Subject: Motor protection circuit breaker for 20 A starters

We supply switchgear to panel builders, who put one of these ahead of each contactor for pumps and fans of up to 7.5 kW at 400 V. We need a three-pole, hand-operated motor protection circuit breaker, 300,000 a year, at a middle price.

The fitter sets it to the motor's current, anywhere from 14 to 20 A. It must trip to class 10 on overload, also respond when one phase is lost, and hold its setting in air from -15 to +55 °C. It must trip at once somewhere between 200 and 320 A, and clear a fault of 50 kA at 400 V. Insulation is for 690 V and 6 kV impulse. IEC 60947-2 and 60947-4-1 apply.

It mounts on a 35 x 7.5 mm rail to EN 60715 and must come off without tools. Our contactor below it is 45 mm wide, so the breaker must be 45 mm too, within 0.3 mm. Height and depth may each reach 110 mm, including whatever the hand works, and mass 400 g. The front has to pass through the usual 46 mm window in a distribution board's cover.

Each of the six terminals takes two copper wires of 1 to 6 mm², stripped 10 mm, tightened to 2 to 2.5 Nm with a 5 to 6 mm screwdriver. A finger must not reach live metal from the front.

The operator must see whether it is on, off or tripped. Switching should need no more than 1 Nm if it is turned, or 30 N if it is pushed, and the breaker must trip even if the control is held on. A padlock with a 4 mm shackle must lock it off, but never while a contact is welded shut. Fitters also want to try the trip with a screwdriver, without current.

# The design

**Three poles in 45 mm**

The contactor fixes the width, so I start there. Three poles at 14.5 mm pitch leave arc chambers 12.9 mm wide at the mouth, with 1.6 mm walls between them and about the same outside. Everything in a pole therefore stacks in depth: rail foot, contacts and arc chutes at the back, terminals and releases in the middle, switch mechanism and setting dial in front. That gives three housing mouldings: base, middle housing and cover.

**Breaking the current**

A single break with an 8 mm gap needs a flexible braid to the moving contact and 8 mm of travel. On a rocking crossbar that reaches 26.5 mm from its axle, that is 17.6 degrees. Two breaks of 4 mm give the same total gap in 8.7 degrees, need no braid and make two arcs to cool instead of one. I choose a copper bridge with two silver-nickel tips. Its waist is 5.4 x 1.2 mm, so 20 A makes 3.1 A/mm².

Each fixed rail folds back on itself, with its two runs 6.2 mm apart between centres. The opposed currents drive the arc outward into a chute of six steel plates. A fault between two phases passes four chutes, so 24 plates. At roughly 25 V a plate that is 600 V, against a 400 V supply's peak of 566 V. The margin is thin and only a test laboratory can settle it.

The contact spring (0.45 mm wire, 11 coils, 0.45 N/mm) is compressed 8.5 mm when closed, so each bridge presses with 3.8 N. When open it gives 5.6 N. The three then turn the crossbar with 3 x 5.6 x 26.5 = 445 Nmm. The opening spring gives 36 N at 16 mm, or 576 Nmm, so it wins by 1.3 to 1.

**A handle that can't hold the contacts shut**

Buttons would meet the effort limit, but they need a separate flag for "tripped" and offer no good place for a padlock. A rotary handle shows all three states by its position: OFF, ON a quarter turn clockwise, and TRIPPED about a third of the way.

A cam from handle to crossbar would be simplest, but a held handle would then hold the contacts closed. So the handle's crank, 5 mm in radius, pushes a 9 mm toggle link into a contact lever, and the lever's other end is carried by a latch. At ON the toggle stands about 20 degrees past centre. When the latch slips, the lever loses its support and the contacts open whatever the hand does.

At ON the opening spring gives about 45 N. Through the crossbar that is 45 x 16 / 36.8 = 20 N at the lever's fork, and 20 x 17.5 / 11 = 32 N in the link. The handle needs at most 32 N x 5 mm = 0.16 Nm, plus friction and a light return spring. The latch pin takes the difference of 12 N. Its arm of 6.75 mm against the 15.45 mm tail leaves 5 N at the trip edge, and the latch spring adds about 1.5 N. The bite is only 0.4 mm, so latch and trip lever are C45 hardened to 48 HRC, as is the contact lever. The toggle link and frame plates stay in mild steel.

The fork holds the crossbar's post from both sides. A welded contact therefore stops the handle short of OFF, by 28 degrees on my estimate. The locking slide's bolt finds its pocket in the cover only at OFF, so the padlock hole stays hidden.

**Overload, lost phase and short circuit**

A bimetal that carries the current from end to end needs a braid on its moving tip, and the braid would pull on a calibrated part. I heat the strip instead with a folded manganin heater of about 4.1 milliohms, 1.6 W at 20 A, insulated by a glass sleeve. The strip is 1.5 mm thick and about 40 mm free: 20.8e-6 x 40² / 1.5 = 0.022 mm a kelvin. The compensator, 0.7 mm thick and 26.3 mm free, works out at 0.021 mm, so the room's temperature largely cancels.

Two slides collect the movement of the strips. A differential lever joins them with its pins and nose 4.5 mm apart. If a cold phase holds one slide back, the nose moves twice as far as the other slide. The dial's eccentric shifts the compensator's pivot, which changes the idle travel between 14 and 20 A.

For short circuits, a coil of 4.5 turns pulls a plunger 3.5 mm against a spring preloaded to about 1.9 N. The plunger turns a trip shaft common to the poles, and its striker knocks the bridge open without waiting for the mechanism. I estimate that it trips between 250 and 270 A.

**Rail and terminals**

With a rigid upper seat, the fitter would have to lever the lower catch back under the wires. I make the upper seat a 1.1 mm spring wire. Pushed down, the breaker drops far enough for the catch, which reaches 1.6 mm behind the rail's lip, to come free. The wire presses with an estimated 7 N, against 3.9 N for a breaker at the mass limit, so it doesn't sag.

Terminals are bought M4 screws with captive rocking clamps. Beside the screw there is 2.9 mm up to the clamp's wing, and a solid 6 mm² wire is 2.8 mm thick. Notches in the copper fit keys in the housing, which take the tightening torque.

**Making it**

At 300,000 a year the plastics are injection moulded, with 0.55 degrees of draft on the deep faces and side windows placed where slides can form them. Housings are glass-filled, flame-retardant PA6. The cover is unfilled PA6, which gives as it snaps over its barbs. Most small moving and insulating parts are PBT-GF30; the handle, its locking slide and the crank are PA6-GF30, and the rail catch and test slide are acetal. The exceptions to moulding are the labels, cut from polyester film, and the crossbar's axle, which is sawn from pultruded glass-fibre rod so that it insulates between the poles. Rails and straps come from progressive dies, plates and levers are blanked, and plungers, cores and pillars are cold headed. Terminal screws, nuts, spindle, calibrating screw, O-ring and glass sleeving are bought.

**Order of assembly**

The base gets its rail catch and wire, then runners, chutes, contact springs and bridges. The middle housing is filled aside with nuts, releases, line rails, lids, crossbar, trip shaft and plungers, and snaps onto the base. The opening spring follows, and the riveted mechanism snaps in over it. Then come slides, differential lever, test slide, compensator, dial and terminal screws. Calibration under current must happen here, while the M2 screw in the differential lever can be reached. The cover, with the handle already turned into its bayonet, closes the breaker, and the labels go on last.

**Check against the brief**

- Width: not shown yet. It is 45.2 mm over both labels as drawn, against 45.3 mm at most, which leaves 0.1 mm for moulding tolerance. Sinking the labels flush would free another 0.2 mm.
- Height and depth: met, 97 mm over the fins and 96.5 mm with the handle, against 110 mm.
- Mass: estimated at 0.3 kg; to be weighed.
- Rail and removal without tools: the foot fits the rail; the push-off force is to be tested.
- 46 mm window: met, the nose is 45.2 mm high at its root.
- Setting 14 to 20 A: provided by the dial; the scale is to be proved in calibration.
- Class 10: missed so far. Estimates at 7.2 times the setting run from 4 to 10 s, and to 12 s if the sleeve conducts badly, which would fail. The sleeve needs limits on thickness and fit that keep every breaker above 4 s and within 10 s; timed samples must set them, and a closer sleeve may cost more.
- Lost phase: to be tested.
- -15 to +55 °C: the slides have 0.9 mm of cold travel where the strips need 0.8, and 4.5 mm of hot travel where I estimate 4.1 in a closed row at 60 °C. The held setting is to be tested.
- 200 to 320 A: to be tested.
- 50 kA at 400 V: to be tested.
- 690 V and 6 kV: to be tested. Live strips pass 6.1 mm from the steel frame. The frame floats, and the path from plunger to plunger through it is 2 x 3.2 mm. Creepage along the plastic must be worked out separately, as a voltage test doesn't prove it.
- Terminals: solid 6 mm² wires fit; stranded ones must flatten slightly. Wires and torque are to be tested.
- Finger safety: met from the front, where the screwdriver holes are 7.6 mm. The 8.5 mm wire openings face up and down, with metal 2.5 mm in; they are to be tested. A fingertip from above or below can reach that far, which the brief doesn't rule out, so IP20 can be claimed for the front only. The instructions must warn that the line terminals stay live at OFF, and that the supply must be cut before anyone works on the wires.
- Effort: met, about 0.2 Nm with the return spring, before friction, where 1 Nm is allowed.
- Tripping with the handle held: met by the linkage, as the latch frees the contact lever whatever the crank does.
- Three visible states: ON and OFF are a quarter turn apart. At TRIPPED no stop holds the handle; it rests where its return spring balances the latch spring. Both springs must be worked out with friction, then tried.
- Padlock: met, 4.4 mm hole. The block on a welded contact is to be tested.
- Screwdriver trip test: provided, by a slide behind a window in the front. Whether its 3.6 mm of travel frees the latch at every setting is to be tested.
- Price: not costed.

Some weak spots remain. Closing has no snap action, so its speed depends on the hand. A slow hand could burn or weld the contacts on a fault, so the 50 kA tests must include slow closing; if that fails, a spring has to close them, which adds parts and effort. The slides' fingers are trimmed to each set of cold strips, which costs time on the line. Finally, the breaker can't be opened for service and is replaced whole.

The model that follows doesn't yet have the limits on the sleeve, and slow closing is still unproved. Please don't release the breaker for production until both are settled, and the open points in the check as well.

design.py (build123d, millimetres) builds the pieces and their assembly, and ends with product, the parts list, where each made piece names the folder of its shop programs. Its other words: bodies: what moves as one, the first standing still; joins: how the copies of a body hold; joints: a tree, each at 0 in the pose drawn; stops: copies that meet at the end of a range; loops: pins that close a linkage; followers: pushed along until they touch; springs: their two ends; order: each copy with the way it comes from, and how far; show: about six seconds of the product at work; stands: false if it is held, hung or bolted down; mounted: what a wall, door or bench holds; along: threaded on before the wire is fixed; pushed: stays until it is moved on; limbs: a latch, tab or flap that bends as part of its piece; yearly: how many are made in a year; spec: the ratings, loads, sizes and flows of such a product; turn: leaves its place by turning; tools: tool points with their payload. Part 1 of 2:

FILE: design.py
"""Three-pole motor protection circuit breaker, 14 to 20 A, 690 V, drawn OFF.

Pieces are built as seen from the front: X to the right, Y up from the middle, Z from the back toward the operator.
"""
from math import acos, atan2, cos, degrees, radians, sin

from build123d import *

DRAFT, WALL, RIB, PRESS, BARB, CLIP = 0.55, 1.5, 1.2, 0.09, 0.15, 0.4
HALF, END, FIN, NOSE = 22.5, 45, 48.5, 22.6
INNER, INNER_END = HALF - WALL, END - WALL
PITCH = 14.5
POLES = (-PITCH, 0, PITCH)
CHANNEL = 6.45
RECESS, FLOOR, DECK, SEAM, SILL, SKIRT, JOINT, SHOULDER, FACE, DEPTH = 5, 6.5, 27, 30, 35, 43.5, 51.5, 60, 84, 96.5
SEAM_STEP, LINER = -41.5, 19.35

# Foot for a 35 mm top-hat rail, EN 60715: it hangs on a wire spring, and comes off when pushed down against it
RAIL_SEAT, RAIL_SLOT, RAIL_REACH, RAIL_HOOK = 17.7, 1.3, 1.6, 2.4
RECESS_LOW, RECESS_HIGH = -19.7, 21.5
CATCH_BACK, CATCH_WALL, CATCH_HALF, CATCH_LEG, CATCH_Z, CATCH_AXIS = -19.7, -21.4, 7.7, (3, 6.6), (1.4, 4.7), 3.2
RAIL_WIRE, RAIL_W, RAIL_LIFT = 1.1, 35, 0.75

# Openings in the housing; side windows are (y0, y1, z0, z1)
VENT_Z, VENT_PITCH, VENT_SLOT, VENT_HALF = 7.3, 1.9, 0.9, 2.6
VENTS = [(x, VENT_Z + k * VENT_PITCH, width) for x in POLES for k, width in enumerate([VENT_SLOT] * 5 + ([2.7] if x else [VENT_SLOT] * 3))]
LUG_X, LUG_Z = (8.3, 17.5), (1, 3.3)
BASE_SNAP, HOOK_POCKET = (25.3, 30.9, 23.3, 26.4), (37.6, 42.4, 6.7, 9.9)
COVER_SNAPS = ((33.7, 37.9, 54.6, 57.8), (-43, -38.8, 54.8, 57.4))
FIFTH_SNAP = (-12, -7.8, 54.6, 57.8)
SIDE_WINDOWS = ((15.8, 19.7, 32.7, 38.2), (15.5, 18.4, 41.3, 48.6), (1.9, 4.8, 41.9, 48))
COVER_SLOTS = ((18.8, 20.5, 56.6, 61.4), (-20.5, -18.8, 56.6, 61.4))
TUBE_Z, EYE_X = 50.7, -12.8
COVER_TAB, COUPLING = (2.2, 10.1, 47.7), (-3.8, -0.5, 48.3, 56.6)
BAY_TOP, BAY_FLOOR, BLANK_Y, BLANK_HALF, BLANK_END, BLANK_CLIP = 32.4, 57, 27, 3.3, 22, 10
TAG_L, TAG_H, TAG_X, TAG_Y, TAG_CATCH = 19.9, 7, 10, -16, 79.5
TEST_WINDOW = (-13.3, -6.2, -9.1, -6)
LABEL_T = 0.1

# Current path, about the middle of a pole
BAR_T, BAR_HALF, EAR_HALF, BEND_R, HORN_HALF, HORN_END = 1.2, 4, 4.75, 1.2, 3.5, 25.7
TIP_L, TIP_T, TIP_Y = 4, 0.8, 9.3
BRIDGE_Z, BRIDGE_WAIST, CONTACT_GAP, RUNNER_Z, RUNNER_NECK = 14, 2.7, 4, 11, 3.4
FIXED_Z = BRIDGE_Z + BAR_T + 2 * TIP_T + CONTACT_GAP
GUIDE_HALF, GUIDE_WING, GUIDE_FOOT, GUIDE_TOP = 3.5, 6.1, 12.5, 31.5
LINE_RISER, LOAD_RISER, EAR_Z, SLOT_TOP = 33.3, 12.4, 30, 32.5
SCREW_Y, STRAP_Z, STRAP_END, NUT_AF, NUT_H = 38.5, 38.5, 42.3, 7, 3.2
WIRE_ROOM, CLAMP_T, CLAMP_TRAVEL, SCREW_NECK, NUT_Z = 3.5, 1.2, 2.8, 1.6, STRAP_Z - BAR_T - NUT_H
KEY_X, KEY_TOP, OUTER_KEY, INNER_KEY = 3.8, 38.1, (41, 43.6), (32, 35.1)
CHUTE_Y, CHUTE_L, PLATE_HALF, PLATE_T, PLATE_Z, PLATE_PITCH, PLATES = 13.6, 15.4, 4.7, 0.8, 9, 2, 6

# Releases
COIL_Y, COIL_WIRE, COIL_R, COIL_TURNS, COIL_PITCH, COIL_Z = -2.5, 1.8, 4, 4.5, 2.1, 42.9
LEAD_X = COIL_R - COIL_WIRE / 2
YOKE_Z, YOKE_T, YOKE_TOP, BOBBIN_TOP, HEAD_Z, STROKE, STRIKER_D, STRIKER_TOP = 40.3, 1.5, 55, 55.8, 62, 3.5, 1.8, 53
PLUNGER_D, HEAD_D, HEAD_T, KNOCK, CORE_TOP, CORE_SPIGOT, CORE_BORE = 4.1, 8, 1.2, 1, 45.3, 3.3, 2.1
SHAFT_Y, SHAFT_Z, SHAFT_END, SHAFT_ARM = -9.5, 59.2, 19.45, (16.2, 18, -9.6, -7.9)
BIMETAL_T, BIMETAL_W, BIMETAL_Y, BIMETAL_TIP, SPOT_D, SPOT_Z, SLEEVE_T = 1.5, 8, -18.5, 1.8, 3, 34, 0.3
HEATER_T, HEATER_FOOT, HEATER_Z, RUNG, RUNG_GAP, RUNG_LINK = 1, 32, 36, 6.4, 1, 4  # 4.1 milliohms: the strip trips after about 6 s at 7.2 times the setting
HEATER_TOP = HEATER_Z + 3 * RUNG + 2 * RUNG_GAP
BIMETAL_X = LEAD_X - HEATER_T - SLEEVE_T - BIMETAL_T / 2
ANCHOR_X, ANCHOR_Y, ANCHOR_TOP = 2 * BIMETAL_X - LEAD_X - BAR_T / 2, (-30.5, -14.5), 31.5
SLIDE_Z, SLIDE_T, SLIDE_STOP, SLIDE_TRAVEL, COLD_TRAVEL, DIFF_TRAVEL = 74, 1, 20.7, 4.4, 0.8, 1.8
SLIDE_ENDS = (SLIDE_TRAVEL - SLIDE_STOP, SLIDE_STOP - COLD_TRAVEL)  # drawn at 20 C; the slides follow the strips in air of -20 to 60 C
PUSH_SPINE, PULL_SPINE = (-16.2, -11.9), (-20.7, -18.8)
DIFF_X, PULL_PIN, PUSH_PIN, DIFF_NOSE, DIFF_NOSE_Z = -6, -18.3, -13.8, Vector(-8.7, -9.3), 2
DIFF_Z = SLIDE_Z + SLIDE_T + 0.05
COMP_ROOT, COMP_T, COMP_Z, COMP_TANG = 17, 0.7, (74.2, 79.2), (74.6, 78.65)
FINGER, FINGER_D, FINGER_GAP, FINGER_PUSH = Vector(-16.3, 1.5), 2, 0.5, 200
TEST_Y, TEST_FOOT, TEST_GAP, TEST_TRAVEL = (-4.5, -3.3), (-11.5, -3), 0.7, 3.6
DIAL, DIAL_SWEEP, DIAL_TICKS, DIAL_THROW, DIAL_FLANGE, DIAL_SEAT = Vector(-13.3, 12.5), 150, 7, 0.4, (79.6, 80.75), 82

# Switch mechanism: two layers of levers between two plates
AXLE_Y, AXLE_Z, AXLE_D, AXLE_BORE, AXLE_HALF = 28.5, 33.2, 2.5, 2.65, 21.9
CROSSBAR_TOP, CROSSBAR_HALF, OPENING_Y, SEAT_D, SEAT_H = 41, 19.2, 12.5, 2, 0.6
FRAME_Z, FRONT_Z, FRAME_T, FRAME_HALF, LEVER_T, PLAY, TAB_Y, TAB_W = 67, 72, 1, 19.6, 1.2, 0.1, (-4, 11), 3
LATCH_Z = FRONT_Z - PLAY - LEVER_T
LEVER_Z = LATCH_Z - PLAY / 2 - LEVER_T
FRAME_TOP = FRONT_Z + FRAME_T
PIN_D, PIN_HEAD, PIN_HEAD_T, JOURNAL_D, SPACER_D, RIVET_D, RIVET_H = 2, 5, 1.4, 3, 4, 3, 0.6
SPINDLE_D, SPINDLE_L, SPINDLE_Z, CRANK_ROOT = 2.5, 14, FRAME_Z + 0.15, 4
HUB, CRANK_R, CRANK_OFF, RESET, TRIPPED = Vector(7, 0), 5, 178, -3, 33
LINK_PIN, LATCH_PIN, POST, FORK_ANGLE, FORK_SLOT = Vector(5.5, 8.5), Vector(-5.5, 8.5), Vector(12, 7), -26, (-2.6, 2)
LATCH_PIVOT, PAWL_PIVOT, LATCH_BITE, LATCH_SET, LATCH_SWING = Vector(-12.25, 8.25), Vector(0.5, -7), 0.4, 4.5, 58.5
LOCK_Z, LOCK_TRAVEL, BOLT, BOLT_HALF, BOLT_Z, DETENT = (85.7, 94.4), 5, (-5.8, -2.9), 1.2, 82.5, (-2.8, 3.3)
SHANK_D, SQUARE, BOSS_Z, BAYONET_R, BAYONET_HALF, BAYONET_TURN = 12, 5.4, 78.7, 7.1, 1.6, 45
BLADE = ((-11.6, 1.7), (2, 3.3), (14.4, 2))


def polar(r, angle):
    return Vector(r * cos(radians(angle)), r * sin(radians(angle)))


CRANK_PIN = HUB + polar(CRANK_R, CRANK_OFF)
LINK_L = (LINK_PIN - CRANK_PIN).length
PILLARS = (LATCH_PIVOT, PAWL_PIVOT, Vector(-17, 18), Vector(17.3, -1.8))
SEAT_PEGS = [polar(2.2, angle) + (0, OPENING_Y) for angle in (30, 150, 270)]
ECCENTRIC = DIAL + polar(DIAL_THROW, 48)

# Coil springs: wire, outside diameter, active coils, free length, fitted length
CONTACT_SPRING = (0.45, 4.8, 11, 20, BRIDGE_Z - FLOOR)
OPENING_SPRING = (1.1, 9, 11, 39.5, FRAME_Z - CROSSBAR_TOP)
PLUNGER_SPRING = (0.4, 5.3, 3, 8.9, HEAD_Z - BOBBIN_TOP)
CATCH_SPRING = (0.4, 3.2, 12, 16, 12)

# Torsion springs: wire, coil radius, whole turns, hand, centre, rear hook, front hook, their lengths, preload in degrees
LATCH_HOOK = LATCH_PIVOT + Vector(-1.78, -4.8).rotate(Axis.Z, -LATCH_SET)
HOLDER_HOOK = (ECCENTRIC + FINGER) / 2 + (ECCENTRIC - FINGER).normalized().rotate(Axis.Z, 90) * 1.85
LATCH_SPRING = (0.55, 2.5, 3, -1, LATCH_PIVOT, Vector(-15.5, 13.5), LATCH_HOOK, (1.3, 1.4), 85)
TRIP_SPRING = (0.4, 2.4, 2, 1, PAWL_PIVOT, Vector(-6, -8), Vector(9, -5.8), (1.3, 2.1), 25)
HANDLE_SPRING = (0.5, 4.5, 3, -1, HUB, Vector(5, 9.5), Vector(7, -6.1), (2.2, -2.9), 55)
RETURN_SPRING = (0.3, 3.2, 7, -1, ECCENTRIC, Vector(-13, 18.5), HOLDER_HOOK, (4.6, -5.2), 180)
HOOK_R, HOOK_HOLE, TURN_GAP = 0.65, 1.2, 0.05

CUT, KEEP = Mode.SUBTRACT, Mode.INTERSECT
BOTH_ENDS = (Rot(0, 0, 0), Rot(0, 0, 180))
EACH_POLE = [(x, 0) for x in POLES]


def rise(sketch, z0, z1, mode=Mode.ADD, draft=None):
    """Extrudes a sketch from z0 to z1. If longer than 3 mm it narrows toward z1 by the mould's draft."""
    taper = DRAFT * (abs(z1 - z0) > 3) if draft is None else draft
    solids = extrude(sketch.sketch, abs(z1 - z0), taper=taper, mode=Mode.PRIVATE).solids()
    add([Pos(0, 0, z0) * (s if s.center().Z * (z1 - z0) > 0 else s.mirror(Plane.XY)) for s in solids], mode=mode)


def block(x0, x1, y0, y1, z0, z1, mode=Mode.ADD, draft=None, r=0, pair=False):
    """A rectangular pad or pocket; pair mirrors it to the other side."""
    with BuildSketch() as s:
        outline([(x0, y0), (x1, y0), (x1, y1), (x0, y1)], r)
        if pair:
            mirror(about=Plane.YZ)
    rise(s, z0, z1, mode, draft)


def disc(d, z0, z1, at=(0, 0), mode=Mode.ADD, draft=0):
    """A round boss or hole along Z."""
    with BuildSketch() as s:
        circles(d, at)
    rise(s, z0, z1, mode, draft)


def outline(points, r=0, mode=Mode.ADD):
    """A polygon with round corners, in a sketch."""
    face = Face(Wire.make_polygon(points))
    face = face.fillet_2d(r, face.vertices()) if r else face
    add(face if face.normal_at().Z > 0 else -face, mode=mode)


def circles(d, *centres, mode=Mode.ADD):
    with Locations(*centres):
        Circle(d / 2, mode=mode)


def along_x(points, x0, x1, mode=Mode.ADD, r=0):
    """A profile of (y, z) points, extruded from x0 to x1."""
    with BuildSketch(Plane.YZ.offset(x0)) as s:
        outline(points, r)
    add(extrude(s.sketch, x1 - x0, dir=(1, 0, 0), mode=Mode.PRIVATE), mode=mode)


def along_y(points, y0, y1, mode=Mode.ADD, sides=(1, -1)):
    """A profile of (x, z) points, extruded from y0 to y1, on both sides."""
    with BuildSketch(Plane.XZ.offset(-y0)) as s:
        for side in sides:
            outline([(side * x, z) for x, z in points])
    add(extrude(s.sketch, y1 - y0, dir=(0, 1, 0), mode=Mode.PRIVATE), mode=mode)


def roller(d, x0, x1, y, z, mode=Mode.ADD):
    """A round boss or hole along X."""
    with Locations(((x0 + x1) / 2, y, z)):
        Cylinder(d / 2, abs(x1 - x0), rotation=(0, 90, 0), mode=mode)


def window(y0, y1, z0, z1, depth=1.9, r=0.3, sides=(1, -1)):
    """An opening in the flanks."""
    for side in sides:
        along_x([(y0, z0), (y1, z0), (y1, z1), (y0, z1)], side * HALF, side * (HALF - depth), CUT, r)


def strip(path, t, half, plane=Plane.YZ):
    """Sheet metal bent along a centre line."""
    with BuildSketch(plane) as s:
        with BuildLine(mode=Mode.PRIVATE) as centre:
            FilletPolyline(*path, radius=BEND_R + t / 2)
        for side in (Side.LEFT, Side.RIGHT):
            half_strip = Face(centre.wire().offset_2d(t / 2, side=side))
            add(half_strip if half_strip.normal_at().Z > 0 else -half_strip)
    extrude(s.sketch, half, both=True)


def clips(half, root, catch, slope=0):
    """Two snap legs on the long edges of a small plate; barbs with a slope let go when it is pulled."""
    with Locations(*BOTH_ENDS):
        along_x([(half - 0.8, root), (half, root), (half, catch), (half + CLIP, catch - slope), (half - 0.1, catch - slope - 1), (half - 0.7, catch - slope - 1)], -1.5, 1.5)


# Housing and controls
def make_base():
    with BuildPart() as p:
        along_x([(0.5 - END, 0), (END - 0.5, 0), (END, 3.5), (END, SEAM), (-END, SEAM), (-END, 3.5)], -HALF, HALF)
        fillet([e for e in p.edges() if abs(e.center().X) > INNER and abs(e.center().Y) > INNER_END], 0.6)
        block(-INNER, INNER, -END, END, SEAM, DECK, CUT)
        block(-HALF, HALF, -END, SEAM_STEP, SEAM, DECK, CUT)
        with Locations(*EACH_POLE):  # arc chambers with spring peg, guide grooves and chute stops
            block(-CHANNEL, CHANNEL, -INNER_END, INNER_END, DECK, FLOOR, CUT)
            disc(3.4, FLOOR, FLOOR + 2)
            with Locations(*BOTH_ENDS):
                for x, y, top in ((PLATE_HALF, 1, 24), (RUNNER_NECK, CHUTE_Y - RIB - 0.1, 20), (PLATE_HALF, CHUTE_Y + CHUTE_L + 0.1, 12)):
                    block(x + 0.15, 7, y, y + RIB, FLOOR, top, pair=True)
                block(-5, 5, CHUTE_Y + CHUTE_L + 0.1, CHUTE_Y + CHUTE_L + 0.1 + RIB, FLOOR, FLOOR + PLATE_T, draft=DRAFT)
        with BuildSketch() as recess:
            outline([(-23, RECESS_HIGH), (-23, RECESS_LOW), (-11, -RAIL_SEAT), (11, -RAIL_SEAT), (23, RECESS_LOW), (23, RECESS_HIGH)])
        rise(recess, 0, RECESS, CUT)
        block(-CATCH_HALF - 0.3, CATCH_HALF + 0.3, CATCH_WALL, 0, 0, RECESS, CUT)  # room for the catch, and cored feet
        block(-INNER, INNER, RECESS_HIGH + WALL, INNER_END - 0.3, 0, RECESS, CUT)
        block(-INNER, INNER, 0.3 - INNER_END, CATCH_WALL - WALL, 0, RECESS, CUT)
        block(8 + WALL, INNER, CATCH_WALL - 3, RECESS_LOW - RIB, 0, RECESS, CUT, pair=True)
        block(-1.8, 1.8, CATCH_WALL - 2, CATCH_WALL + 1, 0, RECESS, CUT)
        seat = CATCH_BACK - CATCH_SPRING[4]
        block(-2, 2, seat - WALL, seat, RECESS, 0.5)
        for y0, y1 in ((-END, 1 - INNER_END), (CATCH_WALL - 2, CATCH_WALL + 1)):
            block(CATCH_LEG[0] - 0.15, CATCH_LEG[1] + 0.15, y0, y1, CATCH_Z[0] - 0.15, RECESS, CUT, draft=0, pair=True)
        lip = RECESS - RAIL_SLOT  # two fixed hooks; the rail spring bows between them to pass its keeper
        along_y([(6, lip), (12, lip - 0.1), (12, lip - 2), (6, lip - 2)], RAIL_SEAT - RAIL_HOOK, RECESS_HIGH + 0.5)
        along_x([(19.2, RECESS), (20.3, RECESS), (20.3, RECESS - 0.45), (19.8, RECESS - 0.45)], -1.5, 1.5)
        with Locations(*BOTH_ENDS):
            block(*LUG_X, INNER_END - 1, END, *LUG_Z, CUT, pair=True)  # slots for screw lugs
            block(19.6, INNER + 0.5, 36.5, INNER_END + 0.5, FLOOR, 11, pair=True)
            for x, z, width in VENTS:
                block(x - VENT_HALF, x + VENT_HALF, INNER_END - 1, END, z, z + width, CUT)
            window(*HOOK_POCKET, depth=2, r=0)  # for the hooks of side accessories
            window(*BASE_SNAP, r=0.8)
    return p.part


def make_middle_housing():
    lip = INNER - 0.2
    with BuildPart() as p:
        block(PITCH / 2 - 0.95, PITCH / 2 + 0.95, -FIN, FIN, DECK, SLIDE_Z, pair=True)  # phase walls, which end as fins
        block(LINER, 24, -27, 15.2, DECK, LEVER_Z - 0.15, draft=0.5, pair=True)  # liners behind the side windows and the seam
        block(-25, 25, -30, -20.6, SLIDE_Z, 58, CUT)
        for y0, y1, z in ((INNER_END - 0.3, 50, JOINT), (-50, 0.3 - INNER_END, JOINT), (-50, -20.6, 58), (SHAFT_Y, 50, FRAME_Z), (8, 50, 55.3)):
            block(-10, 10, y0, y1, SLIDE_Z, z, CUT)
        block(-10, 10, 7, 23, SLIDE_Z, AXLE_Z, CUT)  # the crossbar's stop
        block(-10, 10, SHAFT_Y - 1.75, SHAFT_Y + 1.75, SLIDE_Z, SHAFT_Z - 1.55, CUT)  # bearings of the trip shaft
        block(INNER - 0.1, 24, -FIN, FIN, DECK, JOINT, pair=True)
        block(HALF, 25, -50, 50, DECK, SLIDE_Z, CUT, draft=0, pair=True)
        fillet([e for e in p.edges().filter_by(Axis.X) if abs(e.center().Y) > END], 1.3)
        block(lip, 25, -50, 50, JOINT, SLIDE_Z, CUT, draft=0, pair=True)
        block(-lip, lip, -END, END, DECK, DECK + WALL, draft=DRAFT)
        block(19.7, INNER + 0.3, -INNER_END - 0.5, INNER_END + 0.5, DECK, SEAM + RIB, pair=True)
        with Locations(*BOTH_ENDS):
            block(-INNER - 0.3, INNER + 0.3, INNER_END, END, DECK, SILL)
        with Locations((-PITCH / 2, 0), (PITCH / 2, 0)):  # skirts that overlap the base's phase walls
            block(0.9, 0.9 + RIB, -42.5, 42.5, DECK, DECK - 2.5, pair=True)
        with BuildSketch(mode=Mode.PRIVATE) as pocket:
            with Locations((0, SCREW_Y)):
                RegularPolygon(NUT_AF / 2 + RIB, 6, major_radius=False, rotation=30)
                RegularPolygon(NUT_AF / 2, 6, major_radius=False, rotation=30, mode=CUT)
            outline([(-3, 0), (3, 0), (3, SCREW_Y), (-3, SCREW_Y)], mode=CUT)
        with Locations(*EACH_POLE):  # pockets for the nuts, and slots for the load strap's blade and the rails' ears
            with Locations(*BOTH_ENDS):
                block(2.3, 7, SCREW_Y - RIB, SCREW_Y + RIB, DECK + 1, NUT_Z - 0.1, pair=True)
                rise(pocket, DECK + 1, STRAP_Z - BAR_T)
            for end, (y0, y1) in ((1, OUTER_KEY), (-1, OUTER_KEY), (-1, INNER_KEY)):  # keys take the screwdriver's torque and the wire's pull
                block(KEY_X - 0.08, 7, end * (y0 - 0.08), end * (y1 + 0.08), DECK + 1, KEY_TOP, pair=True)
            block(BAR_HALF + 0.3, 7, AXLE_Y - 2.4, AXLE_Y + 3.2, DECK + 1, AXLE_Z + 2.4, pair=True)  # bosses lengthen the creepage along the axle
            block(ANCHOR_X - 1.7, ANCHOR_X + 1.7, *ANCHOR_Y, DECK + WALL, ANCHOR_TOP)
            block(ANCHOR_X + (PRESS - BAR_T) / 2, ANCHOR_X + (BAR_T - PRESS) / 2, *ANCHOR_Y, ANCHOR_TOP, DECK + WALL, CUT)
            with Locations((0, LINE_RISER), (0, -LOAD_RISER)):
                block(BAR_HALF + 0.2, 7, -1.8, 1.8, DECK + 1, SLOT_TOP, pair=True)
                block(-EAR_HALF, EAR_HALF, (PRESS - BAR_T) / 2, (BAR_T - PRESS) / 2, SLOT_TOP, EAR_Z, CUT)
            block(-BAR_HALF - 0.15, BAR_HALF + 0.15, -LOAD_RISER - 0.8, LINE_RISER + 0.8, DECK, DECK + WALL, CUT)
        block(INNER - 0.1, 25, SEAM_STEP - 0.1, END + 0.1, DECK, SEAM, CUT, pair=True)  # rebate for the base's rim
        y0, y1, z0, z1 = BASE_SNAP
        with Locations(*BOTH_ENDS):
            block(19.7, lip, y0 - 5, y1 + 5, DECK, z0 - 0.2, pair=True)  # a skirt shuts the snap window off from the arc chamber
            along_y([(20.5, z1 - 0.05), (21.75, z1 - 0.05), (21.75, z1 - 0.8), (20.5, z0 + 0.1)], y0 + 0.9, y1 - 0.9)
        for (y0, y1, z0, z1), sides in [(s, (1, -1)) for s in COVER_SNAPS] + [(FIFTH_SNAP, (1,))]:
            for side in sides:
                block(side * 20.2, side * 21.8, y0, y1, DECK + 3.5, z1 - 0.2)
            along_y([(21.3, z0 + 0.05), (22.2, z0 + 0.05), (22.2, z0 + 0.8), (21.3, z1 - 0.2)], y0 + 0.3, y1 - 0.3, sides=sides)
            along_y([(HALF, JOINT - 2.5), (HALF, JOINT), (21.7, JOINT)], y0 + 0.3, y1 - 0.3, CUT, sides)
        for opening in SIDE_WINDOWS:
            window(*opening, depth=HALF - lip)
        window(*COUPLING[:3], JOINT + 1, depth=HALF - lip)
        window(COVER_TAB[0] - 0.15, COVER_TAB[1] + 0.15, COVER_TAB[2] - 0.15, JOINT + 1, depth=HALF - lip, r=0.8)
        for y in TAB_Y:  # the mechanism's rear plate snaps into the liners
            window(y - TAB_W / 2 - 0.03, y + TAB_W / 2 + 0.03, FRAME_Z, FRAME_Z + FRAME_T + 0.03, depth=3.5, r=0)
            along_y([(FRAME_HALF, LEVER_Z - 0.8), (20.45, LEVER_Z), (FRAME_HALF, LEVER_Z)], y - 1.6, y + 1.6, CUT)
        roller(AXLE_D - PRESS / 2, -HALF, HALF, AXLE_Y, AXLE_Z, CUT)
        for side in (1, -1):
            roller(4.2, side * HALF, side * (HALF - 0.7), AXLE_Y, AXLE_Z, CUT)
        window(AXLE_Y - 2, AXLE_Y + 1.2, SEAM - 1, SEAM + 1.6, depth=0.7, r=0)
    return p.part


def make_cover():
    with BuildPart() as p:
        block(-HALF, HALF, -END, END, JOINT, SHOULDER + 1.2)
        along_x([(-END, SHOULDER), (-NOSE, SHOULDER + 1.2), (-END, SHOULDER + 1.2)], -HALF, HALF, CUT)
        block(-HALF, HALF, -NOSE - 0.1, NOSE + 0.1, JOINT, FACE)
        block(-25, 25, NOSE, 50, SHOULDER + 2, SHOULDER, CUT)
        fillet(p.edges().filter_by(lambda e: e.center().Z > FACE - 0.1 or abs(e.center().Y) > INNER_END and e.center().Z > JOINT + 1), 0.5)
        block(-INNER - 0.05, INNER + 0.05, -INNER_END, INNER_END, JOINT, SHOULDER - WALL, CUT)
        block(-INNER - 0.5, INNER + 0.5, NOSE - 2, BAY_TOP + 1.3, SHOULDER - 1.3, BAY_FLOOR - 1.3)
        block(-INNER - 0.05, INNER + 0.05, WALL - NOSE - 0.1, NOSE - WALL + 0.1, JOINT, FACE - WALL, CUT)
        with Locations(*BOTH_ENDS), Locations(*EACH_POLE):  # finger guard, wire stop and screwdriver tube of each terminal
            block(-6.3, 6.3, INNER_END, END, JOINT, SKIRT)
            along_y([(5.4, SKIRT), (6.4, SKIRT), (6.4, SKIRT + 1)], INNER_END, END, CUT)
            block(-5.6, 5.6, LINE_RISER - 0.6, LINE_RISER + 0.9, SHOULDER - WALL, STRAP_Z + 0.05)
            with BuildSketch(mode=Mode.PRIVATE) as tube:
                circles(9.8, (0, SCREW_Y))
                outline([(-3.5, LINE_RISER), (3.5, LINE_RISER), (3.5, END - 0.8), (-3.5, END - 0.8)])
            rise(tube, SHOULDER - 1, TUBE_Z)
            disc(7.6, SHOULDER + 1.2, TUBE_Z, (0, SCREW_Y), CUT, DRAFT)
        block(-HALF, HALF, NOSE, BAY_TOP, SHOULDER, SHOULDER - 1.4, CUT)  # bay for a front auxiliary switch
        block(-20.3, 20.3, NOSE, BAY_TOP, SHOULDER, BAY_FLOOR, CUT)
        block(-5, -1, NOSE + 1, BAY_TOP - 0.3, BAY_FLOOR, BAY_FLOOR - 1.3, CUT)
        with Locations((-BLANK_CLIP, BLANK_Y), (BLANK_CLIP, BLANK_Y)), Locations(*BOTH_ENDS):
            block(-1.7, 1.7, BLANK_HALF - 1.5, BLANK_HALF + 0.05, BAY_FLOOR, BAY_FLOOR - 1.3, CUT)
        block(INNER + 0.05, HALF, *COVER_TAB[:2], JOINT, COVER_TAB[2], pair=True)
        fillet(p.edges().filter_by(Axis.X).filter_by(lambda e: abs(e.center().Z - COVER_TAB[2]) < 0.01), 0.7)
        for (y0, y1, z0, z1), sides in [(s, (1, -1)) for s in COVER_SNAPS] + [(FIFTH_SNAP, (1,))]:
            for side in sides:
                block(side * 20.5, side * 21.7, y0 - 0.1, y1 + 0.1, JOINT, z1 + 0.1, CUT)
            window(y0, y1, z0, z1, sides=sides)
        for opening in (COUPLING, *COVER_SLOTS):
            window(*opening)
        # Recess for two tags
        block(-INNER - 0.5, INNER + 0.5, -INNER - 0.5, TAG_Y + TAG_H / 2 + 1.3, FACE - 1, FACE - 3.5)
        block(-21.4, 21.4, TAG_Y - TAG_H / 2 - 0.05, TAG_Y + TAG_H / 2 + 0.05, FACE, FACE - 1, CUT)
        with Locations((-TAG_X, TAG_Y), (TAG_X, TAG_Y)), Locations(*BOTH_ENDS):
            block(-1.7, 1.7, TAG_H / 2, TAG_H / 2 + 1.3, FACE - 3, TAG_CATCH)
            block(-1.7, 1.7, TAG_H / 2 - 1.5, TAG_H / 2 + 0.08, FACE - 1, TAG_CATCH, CUT)
        # Handle bearing, locking lug, test window
        disc(2 * BAYONET_R + 2.6, FACE - 1, BOSS_Z, HUB, draft=DRAFT)
        disc(SHANK_D + 0.3, FACE, BOSS_Z, HUB, CUT, DRAFT)
        with Locations(Pos(HUB) * Rot(0, 0, BAYONET_TURN)):  # keyways for the handle's lugs
            block(-BAYONET_HALF - 0.2, BAYONET_HALF + 0.2, -BAYONET_R - 0.2, BAYONET_R + 0.2, FACE, BOSS_Z, CUT)
        with BuildSketch(mode=Mode.PRIVATE) as funnel, Locations(HUB):  # leads the bolt in, at OFF only
            half = [(-5.5, 2), (-7.3, BOLT_HALF), (BOLT[0] - LOCK_TRAVEL - 0.05, BOLT_HALF)]
            outline(half + [(x, -y) for x, y in half[::-1]])
        rise(funnel, FACE, BOLT_Z - 0.3, CUT)
        block(-7.2, -5.3, 1.3, 2.8, FACE, FACE + 2.6, r=0.4)
        fillet(p.edges().group_by(Axis.Z)[-1], 0.3)
        block(*TEST_WINDOW, FACE, FACE - WALL, CUT)
        for y in (TEST_WINDOW[2] - 0.45 - RIB, TEST_Y[1] + 0.65):  # guides of the test slide
            block(-16, -2.5, y, y + RIB, FACE - WALL, FACE - 3)
        # Dial with its scale and stops; slots and sealing eye for a cap over it
        disc(10.4, FACE - WALL, DIAL_SEAT, DIAL)  # its bearing
        disc(7.6, FACE, DIAL_SEAT, DIAL, CUT)
        with Locations(DIAL):
            with PolarLocations(0, DIAL_TICKS, 180, DIAL_SWEEP, endpoint=True):
                block(4.2, 6.2, -0.15, 0.15, FACE, FACE - 0.15, CUT)
            for turn, y0, y1 in ((15, -4.5, -1.05), (15 + DIAL_SWEEP, 1.05, 4.5)):
                with Locations(Rot(0, 0, turn)):
                    block(5.4, 6.6, y0, y1, FACE - WALL, DIAL_FLANGE[0])
        with Locations((-19, 16.8), (-4.5, 16.8)):
            block(-1.7, 1.7, -0.75, 0.75, FACE, FACE - WALL, CUT)
        with Locations((EYE_X, 0, FACE)):
            block(-1.8, 1.8, -0.6, 0.6, 0, 1.3)
            with Locations((0, 0, 1.3)):
                Cylinder(1.8, 1.2, rotation=(90, 0, 0))
                Cylinder(0.9, 1.2, rotation=(90, 0, 0), mode=CUT)
            block(-0.9, 0.9, -0.6, 0.6, -WALL, 1.3, CUT)
        # Ribs that hold the mechanism down and guide the trip slides
        block(18.8, INNER + 0.5, -4, -2.5, FACE - 1, FRAME_TOP, pair=True)
        for x in (-4, 15):
            block(x, x + WALL, 18.5, INNER + 0.5, FACE - 1, FRAME_TOP)
        for x in (-15.9, 5):
            block(x, x + RIB, -INNER - 0.5, -9.6, FACE - 1, FRAME_TOP)
            block(x - 0.5, x + 2, -20.85, -11.75, FRAME_TOP, SLIDE_Z + SLIDE_T + 0.2, CUT)
            block(x - 0.5, x + 2, BIMETAL_Y - 0.4, BIMETAL_Y + BIMETAL_TIP + 0.4, SLIDE_Z, SLIDE_Z + 2.4, CUT)
    return p.part


def make_handle():
    back, (z0, z1), (tip, _, tail) = FACE + 0.5, LOCK_Z, BLADE
    with BuildPart() as p:
        with BuildSketch() as blade:
            with BuildLine():
                ThreePointArc(*BLADE)
                mirror(about=Plane.XZ)
                for x, y in (tip, tail):
                    Line((x, y), (x, -y))
            make_face()
        rise(blade, back, DEPTH + 1)
        with Locations((3, 0, DEPTH - 250)):  # crowned top
            Cylinder(250, 10, rotation=(90, 0, 0), mode=KEEP)
        fillet(p.edges().filter_by(lambda e: e.center().Z > back + 1), 0.6)
        with BuildSketch(Plane.XZ) as dome:
            with BuildLine():
                Polyline((0, back + 2.6), (0, back), (8, back), (8, back + 1.2))
                RadiusArc((0, back + 2.6), (8, back + 1.2), 24)
            make_face()
            fillet(dome.vertices().group_by(Axis.X)[-1].sort_by(Axis.Y)[-1], 0.7)
        revolve(dome.sketch, Axis.Z)
        fillet(p.edges(Select.NEW).filter_by(lambda e: e.center().Z > back + 0.1), 0.8)
        root, catch, socket = FACE + 0.1, BOSS_Z - 0.1, SQUARE / 2 + 0.05
        disc(SHANK_D + 2, back, root)
        disc(SHANK_D, back, catch - 1.6, draft=DRAFT)  # shank with a square socket, and bayonet lugs that the crank keeps behind the cover
        block(-BAYONET_HALF, BAYONET_HALF, -BAYONET_R, BAYONET_R, catch, catch - 1.6)
        block(-socket, socket, -socket, socket, catch - 1.6, root, CUT, r=0.5)
        block(7.5, 12.8, -1.2, 1.2, back, DEPTH - 2.2, CUT)
        with BuildSketch(Plane.YZ.offset(tip[0] - 0.2)) as mouth:  # channel of the locking slide
            outline([(-1.25, z0 - 0.25), (1.25, z0 - 0.25), (1.25, z1 + 0.25), (-1.25, z1 + 0.25)])
        extrude(mouth.sketch, 15.3, taper=DRAFT, mode=CUT)
        along_x([(-3, z0 + 1.4), (3, z0 + 1.4), (3, z1 + 0.25), (-3, z1 + 0.25)], -13, -10.3, CUT)
        block(-13, DETENT[1] - LOCK_TRAVEL, -1.25, 1.25, catch - 1.6, z0, CUT)  # the bolt's slot; its end and a notch take the detent
        block(DETENT[1] - 1.3, DETENT[1], -1.1, 1.1, catch - 1.6, z0, CUT)
    return p.part


def make_locking_slide():
    """Drawn out, it shoots a bolt into the cover, stands beside the cover's lug and bares a hole for a padlock."""
    (z0, z1), (root, end) = LOCK_Z, DETENT
    bolt = [(-10, z0), (-9, FACE + 0.3), (BOLT[0], FACE + 0.3), (BOLT[0], BOLT_Z), (BOLT[1], BOLT_Z), (BOLT[1], z0)]
    finger = [(end - 1.3, z0), (end - 0.85, z0 - 0.55), (end - 0.45, z0 - 0.55), (end, z0), (end, z0 + 0.8), (root, z0 + 0.8), (root, z0 + 1.9), (3.45, z0 + 1.9)]
    with BuildPart() as p:
        along_y([(-10.8, z0), *bolt, *finger, (3.45, z1), (-10.8, z1)], -1, 1, sides=(1,))
        disc(4.4, z0 + 1.6, z1, (-12.3, 0))
        with Locations((-7.6, 0, z0 + 5)):  # for a 4 mm shackle
            Cylinder(2.2, 2, rotation=(90, 0, 0), mode=CUT)
    return p.part


def make_dial():
    low, high = DIAL_FLANGE
    top = FACE - 1.3
    with BuildPart() as p:
        disc(SPINDLE_D, FRONT_Z + 0.05, FRAME_TOP)
        disc(3.6, FRAME_TOP, low, ECCENTRIC - DIAL)  # the eccentric is the compensator's pivot; drawn at 20 A
        disc(10.4, low, high)
        with Locations(Rot(0, 0, 15)):
            block(4, 6.4, -1, 1, low, high)
        disc(7.4, high, top)
        with BuildSketch() as arrow:  # screwdriver slot with a pointer
            outline([(2.6, -0.5), (2.6, 0.5), (-1, 0.5), (-1, 1.4), (-3, 0), (-1, -1.4), (-1, -0.5)])
        rise(arrow, top, top - 1, CUT)
    return p.part


def make_test_slide():
    top, (y0, y1) = FACE - WALL - 0.15, TEST_Y
    with BuildPart() as p:
        block(-13.6, -2.5, TEST_WINDOW[2] - 0.3, y0 - 0.5, top - RIB, top)
        block(DIFF_NOSE.X + TEST_GAP, -2.5, y0 - 0.5, y1 + 0.5, FRAME_TOP + 0.05, top, draft=0)  # clear of the cold compensator
        block(-12, -2.5, y0 - 0.5, y1 + 0.5, FRAME_TOP + 0.05, COMP_Z[0] - 0.25)  # a long foot keeps it from cocking
        block(*TEST_FOOT, y0, y1, FRAME_TOP + 0.05, FRONT_Z + 0.1)
        x = TEST_WINDOW[0] + TEST_TRAVEL + 0.1
        block(x, x + RIB, TEST_WINDOW[2] + 0.15, TEST_WINDOW[3] - 0.15, top, top + 0.6)
    return p.part


def make_blanking_strip():
    with BuildPart() as p:
        block(-BLANK_END, BLANK_END, -BLANK_HALF, BLANK_HALF, SHOULDER - 0.2, SHOULDER + 1, r=0.4)
        fillet(p.edges().group_by(Axis.Z)[-1], 0.3)
        block(14.5, 17.7, -BLANK_HALF, 1.3 - BLANK_HALF, SHOULDER - 0.2, SHOULDER + 1, CUT, pair=True)
        block(18.8, 20, -BLANK_HALF, BLANK_HALF, SHOULDER - 0.2, BAY_FLOOR, pair=True)
        with Locations((-BLANK_CLIP, 0), (BLANK_CLIP, 0)):
            clips(BLANK_HALF, SHOULDER - 0.2, BAY_FLOOR - 1.35, CLIP)
    return p.part


def make_tag():
    with BuildPart() as p:
        block(-TAG_L / 2, TAG_L / 2, -TAG_H / 2, TAG_H / 2, FACE - 1, FACE + 0.4, r=0.2)
        clips(TAG_H / 2, FACE - 1, TAG_CATCH - 0.05)
    return p.part


def label(high, deep):
    with BuildPart() as p:
        block(-deep / 2, deep / 2, -high / 2, high / 2, 0, LABEL_T, r=2.5)
    return p.part


def make_rating_label():
    return label(51, 32)


def make_approval_label():
    return label(48, 34)


def make_rail_catch():
    # Its two legs end in the lower face
    (z0, z1), nose, lip = CATCH_Z, RAIL_REACH - RAIL_SEAT, RECESS - RAIL_SLOT
    with BuildPart() as p:
        along_x([(CATCH_BACK, z0), (-RAIL_SEAT, z0), (nose, CATCH_AXIS), (nose, lip), (-RAIL_SEAT, lip), (-RAIL_SEAT, z1), (CATCH_BACK, z1)], -CATCH_HALF, CATCH_HALF)
        block(*CATCH_LEG, 0.1 - END, -RAIL_SEAT - 1, z0, z1, draft=0, pair=True)
        with Locations((0, CATCH_BACK - 4.5, CATCH_AXIS)):  # a peg keeps the spring
            Cylinder(1.1, 10, rotation=(90, 0, 0))
        with BuildSketch() as barbs:
            y = CATCH_WALL - WALL - 0.1
            outline([(CATCH_LEG[1], y), (CATCH_LEG[1] + 0.55, y), (CATCH_LEG[1], y - 2.5)])
            mirror(about=Plane.YZ)
        rise(barbs, z0, z1, draft=0)
        block(CATCH_LEG[0] + 1.3, CATCH_LEG[1] - 0.9, -41, -RAIL_SEAT - 2, z0, z1, CUT, draft=0, r=0.5, pair=True)
    return p.part


# Terminals, contacts and arc chutes
def rail(riser, *end):
    """A fixed contact, folded back so that its current drives the arc out along its horn. Two barbed ears hold it in the housing."""
    low, high, wide = FIXED_Z + BAR_T / 2, DECK + BAR_T / 2, EAR_HALF + 1
    strip([(HORN_END, low), (GUIDE_HALF + 1.6, low), (GUIDE_HALF + 1.6, high), (riser, high), *end], BAR_T, wide)
    ear = [(EAR_HALF + x, EAR_Z + z) for x, z in ((0, 0), (BARB, 1), (0, 1), (BARB, 2), (0, 2))]
    along_y([(wide, 0), (BAR_HALF, 0), (BAR_HALF, EAR_Z), *ear, (EAR_HALF, SHOULDER), (wide, SHOULDER)], 0, END, CUT)
    block(HORN_HALF, wide, CHUTE_Y - 1.6, END, FIXED_Z, FIXED_Z + BAR_T, CUT, pair=True)


def terminal(end, *keys):
    """The screw's hole, and notches for the housing's keys."""
    disc(4.3, STRAP_Z, STRAP_Z - BAR_T, (0, end * SCREW_Y), CUT)
    for y0, y1 in keys:
        block(KEY_X, EAR_HALF, end * y0, end * y1, STRAP_Z, STRAP_Z - BAR_T, CUT, pair=True)


def make_line_rail():
    z = STRAP_Z - BAR_T / 2
    with BuildPart() as p:
        rail(LINE_RISER, (LINE_RISER, z), (STRAP_END, z))
        terminal(1, OUTER_KEY)
    return p.part


def make_load_rail():
    with BuildPart() as p:
        rail(LOAD_RISER, (LOAD_RISER, YOKE_TOP - 2))
        for x0, x1 in ((LEAD_X, 6), (-6, -2.2)):  # one edge meets the coil's lower lead, the other clears the upper
            block(x0, x1, 0, 20, EAR_Z + 3.2, YOKE_TOP, CUT, draft=0)
    return p.part


def make_load_strap():
    """Its blade is pressed into the deck, so that wiring can't move the heater and the bimetal that it carries."""
    (y0, y1), z = ANCHOR_Y, STRAP_Z - BAR_T / 2
    with BuildPart() as p:
        strip([(KEY_X, z), (ANCHOR_X, z), (ANCHOR_X, DECK + WALL)], BAR_T, (y1 - y0) / 2, Plane.XZ.offset(-(y0 + y1) / 2))
        block(-EAR_HALF, EAR_HALF, y0 + 5, y1, HEATER_Z - 0.5, STRAP_Z, CUT)
        block(ANCHOR_X + BAR_T / 2 + BEND_R, KEY_X, -SCREW_Y, y0 + 5, STRAP_Z - BAR_T, STRAP_Z)
        block(-EAR_HALF, EAR_HALF, -STRAP_END, -INNER_KEY[0], STRAP_Z - BAR_T, STRAP_Z)
        terminal(-1, OUTER_KEY, INNER_KEY)
    return p.part


def make_clamp_plate():
    """Captive on the screw's neck, it rocks to grip two unequal wires; its wings keep them in, and its ribs bite."""
    half = STRAP_END - SCREW_Y
    with BuildPart() as p:
        along_y([(0, 0), (4.9, 0), (4.9, -1), (5.7, -1), (5.7, 0.4), (4.9, CLAMP_T), (0, CLAMP_T)], -half, half)
        with Locations(*BOTH_ENDS):
            along_x([(2.2, 0), (2.6, -0.25), (3, 0)], -5.1, 5.1)
        disc(3.7, 0, CLAMP_T, mode=CUT)
    return p.part


def make_terminal_screw():
    """M4 x 10 with a head to ISO 7045; the thread is rolled after the clamp is on."""
    with BuildPart() as p:
        with BuildSketch(Plane.XZ):
            outline([(0, -10), (2, -10), (2, -SCREW_NECK), (1.55, -SCREW_NECK), (1.55, 0), (2.4, 0), (4, 0.35), (4, 3.1), (0, 3.1)])
        revolve(axis=Axis.Z)
        fillet(p.edges().sort_by(Axis.Z)[-1], 1.6)
        with PolarLocations(0, 2, 0, 180):
            along_x([(-2.2, 3.1), (-0.6, 0.9), (0.6, 0.9), (2.2, 3.1)], -0.5, 0.5, CUT)
    return p.part


def make_terminal_nut():
    # ISO 4032 M4, shut in its pocket under the strap
    with BuildPart() as p:
        disc(NUT_AF + 1.2, 0, NUT_H)
        chamfer(p.edges().filter_by(GeomType.CIRCLE), 0.65)
        with BuildSketch():
            RegularPolygon(NUT_AF / 2, 6, major_radius=False, rotation=30)
            Circle(2, mode=CUT)
        extrude(amount=NUT_H, mode=KEEP)
    return p.part


def make_contact_tip():
    with BuildPart() as p:
        block(-TIP_L / 2, TIP_L / 2, -TIP_L / 2, TIP_L / 2, 0, TIP_T, r=0.5)
    return p.part


def make_bridge():
    with BuildPart() as p:
        block(-3.2, 3.2, -12, 12, 0, BAR_T, r=1)
        block(BRIDGE_WAIST, 4, -GUIDE_HALF - 0.1, GUIDE_HALF + 0.1, 0, BAR_T, CUT, pair=True)
    return p.part


def make_bridge_guide():
    with BuildPart() as p:
        block(-4, 4, -GUIDE_HALF, GUIDE_HALF, GUIDE_FOOT, GUIDE_TOP)
        block(-GUIDE_WING, GUIDE_WING, -0.85, 0.85, GUIDE_FOOT, GUIDE_FOOT + 7.5)
        block(-2.8, 2.8, -2.3, 2.3, GUIDE_FOOT, GUIDE_TOP - WALL, CUT)
        block(0.02 - BRIDGE_WAIST, BRIDGE_WAIST - 0.02, -4, 4, GUIDE_FOOT, BRIDGE_Z + BAR_T, CUT)
    return p.part

def make_arc_runner():
    low, high, end = FLOOR + PLATE_T / 2, RUNNER_Z, CHUTE_Y + CHUTE_L
    with BuildPart() as p:
        half = [(7.5, high), (7.5 + high - low, low), (end, low)]
        strip([(-y, z) for y, z in half[::-1]] + half, PLATE_T, PLATE_HALF)
        disc(6, FLOOR, BRIDGE_Z, mode=CUT)
        with Locations(*BOTH_ENDS):  # room for the ribs that shut the arc plates in
            block(RUNNER_NECK, 5, 4.5, CHUTE_Y, FLOOR, BRIDGE_Z, CUT, draft=0, pair=True)
    return p.part


def make_arc_plate():
    with BuildPart() as p:
        with BuildSketch():
            outline([(-PLATE_HALF, 0), (-2.6, 0), (0, 6), (2.6, 0), (PLATE_HALF, 0), (PLATE_HALF, CHUTE_L - RIB), (-PLATE_HALF, CHUTE_L - RIB)], 0.6)
        extrude(amount=PLATE_T)
    return p.part


def make_chute_cage():
    with BuildPart() as p:
        with BuildSketch(Plane.XZ.offset(-CHUTE_L)) as arch:
            half = [(3.8, 21.3), (3.8, FLOOR), (6.15, FLOOR), (6.15, 23), (5.1, 23), (5.1, DECK - 0.05)]
            outline(half + [(-x, z) for x, z in half[::-1]])
        extrude(arch.sketch, CHUTE_L, taper=DRAFT)
        with BuildSketch(Plane.XZ):  # room for the horn; the wall beyond it sends the gas through the plates
            outline([(-3.9, PLATE_Z), (3.9, PLATE_Z), (3.9, SEAM), (-3.9, SEAM)])
        extrude(amount=2.5 - CHUTE_L, taper=DRAFT, mode=CUT)
        with BuildSketch(Plane.XZ):  # a rebate that holds the runner down
            with Locations((0, FLOOR)):
                Rectangle(2 * PLATE_HALF + 0.4, 2 * PLATE_T + 0.3)
        extrude(amount=-CHUTE_L, taper=DRAFT, mode=CUT)
        with BuildSketch(Plane.XZ):  # the plates wedge in tapered grooves
            with Locations(*[(0, PLATE_Z + PLATE_T / 2 + k * PLATE_PITCH) for k in range(PLATES)]):
                Rectangle(2 * PLATE_HALF + 0.2, PLATE_T + 0.2)
        extrude(amount=RIB - CHUTE_L, taper=DRAFT, mode=CUT)
    return p.part


def make_chamber_lid():
    """Welded over the deck's slot by ultrasound: it backs the line rail, and keeps arc gas from the mechanism."""
    with BuildPart() as p:
        block(-EAR_HALF, EAR_HALF, GUIDE_HALF + 0.5, AXLE_Y - 2.7, DECK + WALL, DECK + 2 * WALL, r=0.5)
        block(-BAR_HALF, BAR_HALF, GUIDE_HALF + 1, LINE_RISER - 1.8, DECK + 2 * WALL, DECK + BAR_T)
    return p.part


# Magnetic and thermal releases
def make_yoke():
    web, low, high = (BAR_T + YOKE_T) / 2 - LOAD_RISER, YOKE_Z + YOKE_T / 2, YOKE_TOP - YOKE_T / 2
    with BuildPart() as p:
        strip([(COIL_Y + 5, low), (web, low), (web, high), (COIL_Y + 5, high)], YOKE_T, 5)
        with BuildSketch() as plan:
            circles(9.6, (0, COIL_Y))
            outline([(-2.8, COIL_Y), (-2.8, -15), (2.8, -15), (2.8, COIL_Y)])
        rise(plan, YOKE_Z, YOKE_TOP, KEEP, 0)
        disc(CORE_SPIGOT - 0.05, YOKE_Z, YOKE_Z + YOKE_T, (0, COIL_Y), CUT)
        disc(6.1, YOKE_TOP - YOKE_T, YOKE_TOP, (0, COIL_Y), CUT)
    return p.part


def make_fixed_core():
    with BuildPart() as p:
        disc(PLUNGER_D, YOKE_Z + YOKE_T, CORE_TOP)
        disc(CORE_SPIGOT, YOKE_Z, CORE_TOP)
        disc(CORE_BORE, YOKE_Z, CORE_TOP, mode=CUT)
    return p.part


def make_bobbin():
    with BuildPart() as p:
        disc(6.19, YOKE_TOP, YOKE_Z + YOKE_T, draft=DRAFT)
        disc(8, YOKE_TOP, BOBBIN_TOP)
        disc(4.55, BOBBIN_TOP, YOKE_Z + YOKE_T, mode=CUT, draft=DRAFT)
    return p.part


def make_plunger():
    foot = CORE_TOP + STROKE
    with BuildPart() as p:
        disc(PLUNGER_D, foot, HEAD_Z)
        disc(HEAD_D, HEAD_Z, HEAD_Z + HEAD_T)
        disc(STRIKER_D - PRESS, foot, STRIKER_TOP, mode=CUT)
    return p.part


def make_striker():
    with BuildPart() as p:
        disc(4, YOKE_Z, GUIDE_TOP + CONTACT_GAP + STROKE - KNOCK, draft=DRAFT)  # meets the bridge guide as the latch comes free
        disc(STRIKER_D, YOKE_Z, STRIKER_TOP)
    return p.part


def winding(r, start, sweep_angle, pitch):
    """A helix about Z that begins and ends level."""
    count, hand = round(abs(sweep_angle) / 30), 90 if sweep_angle > 0 else -90
    points = [polar(r, start + sweep_angle * k / count) + (0, 0, pitch * abs(sweep_angle) / 360 * k / count) for k in range(count + 1)]
    return Edge.make_spline(points, [polar(1, start + hand), polar(1, start + sweep_angle + hand)], scale=False)


def bent_wire(path, d):
    with BuildPart() as p:
        with BuildSketch(Plane(path @ 0, z_dir=path % 0)):
            Circle(d / 2)
        sweep(path=path)
    return p.part


def coil_path():
    """The lower lead turns up the load rail's edge, the upper one lies on the heater's top rung."""
    turns = winding(COIL_R, 180, -360 * COIL_TURNS, COIL_PITCH)
    corner = turns @ 0 + (0, -LOAD_RISER - COIL_Y)
    with BuildLine() as path:
        FilletPolyline(corner + (0, 0, 9), corner, turns @ 0, radius=1.5 * COIL_WIRE)
        add(turns)
        Line(turns @ 1, turns @ 1 + (0, BIMETAL_Y + 1 - COIL_Y))
    return path.wire()


def make_trip_coil():
    return bent_wire(coil_path(), COIL_WIRE)


def make_bimetal():
    """It carries no current, and is welded by a raised spot at its foot; its tip moves 0.022 mm a kelvin."""
    half, shoulder = BIMETAL_W / 2, HEATER_TOP + 0.5
    with BuildPart() as p:
        along_x([(-half, 29.5), (half, 29.5), (half, shoulder), (BIMETAL_TIP, 63), (BIMETAL_TIP, 76), (0, 76), (0, 73.5), (-2, 70), (-2, shoulder), (-half, shoulder)], -BIMETAL_T / 2, BIMETAL_T / 2, r=0.75)
        roller(SPOT_D, 0, -BIMETAL_T / 2 - SLEEVE_T, 0, SPOT_Z)
        roller(SPOT_D, BIMETAL_T / 2, BIMETAL_T / 2 - SLEEVE_T, 0, SPOT_Z, CUT)
    return p.part


def make_heater_sleeve():
    with BuildPart() as p:
        with BuildSketch() as section:
            RectangleRounded(BIMETAL_T + 2 * SLEEVE_T, BIMETAL_W + 2 * SLEEVE_T, SLEEVE_T)
            Rectangle(BIMETAL_T, BIMETAL_W, mode=CUT)
        rise(section, HEATER_Z, HEATER_TOP + 0.5, draft=0)
    return p.part


def make_heater():
    """A meander of three rungs, folded round the sleeved bimetal."""
    half, r = BIMETAL_W / 2, BIMETAL_T / 2 + SLEEVE_T
    with BuildPart() as p:
        with BuildSketch() as fold:
            SlotCenterPoint((0, 0), (0, half), 2 * (r + HEATER_T))
            SlotCenterPoint((0, 0), (0, half), 2 * r, mode=CUT)
            split(bisect_by=Plane.XZ.offset(-half))
        rise(fold, HEATER_Z, HEATER_TOP, draft=0)
        block(-r - HEATER_T, -r, -SPOT_D / 2, half, HEATER_Z, HEATER_FOOT, draft=0)
        for k, side in ((1, -1), (2, 1)):
            z = HEATER_Z + k * (RUNG + RUNG_GAP)
            block(-3, 3, -BIMETAL_W, half - RUNG_LINK, z, z - RUNG_GAP, CUT)
            block(0, 3 * side, -BIMETAL_W, half, z, z - RUNG_GAP, CUT)
    return p.part


def make_trip_shaft():
    with BuildPart() as p:
        roller(3, -SHAFT_END, SHAFT_END, SHAFT_Y, SHAFT_Z)
        with Locations(*EACH_POLE):  # a fork under each plunger's head
            block(-4.4, 4.4, SHAFT_Y, COIL_Y + 0.6, SHAFT_Z - 1.1, SHAFT_Z + 0.15)
            roller(1.2, -4.4, 4.4, COIL_Y, SHAFT_Z - 0.15)
            block(-2.9, 2.9, COIL_Y - 4.3, COIL_Y + 1, SHAFT_Z - 1.5, SHAFT_Z + 1, CUT)
        block(*SHAFT_ARM, SHAFT_Z, FRONT_Z - 0.2)
        block(8.5, 10, SHAFT_Y - 0.6, SHAFT_Y + 0.6, SHAFT_Z, FRAME_Z - 0.2, pair=True)  # these keep the shaft in its bearings
    return p.part
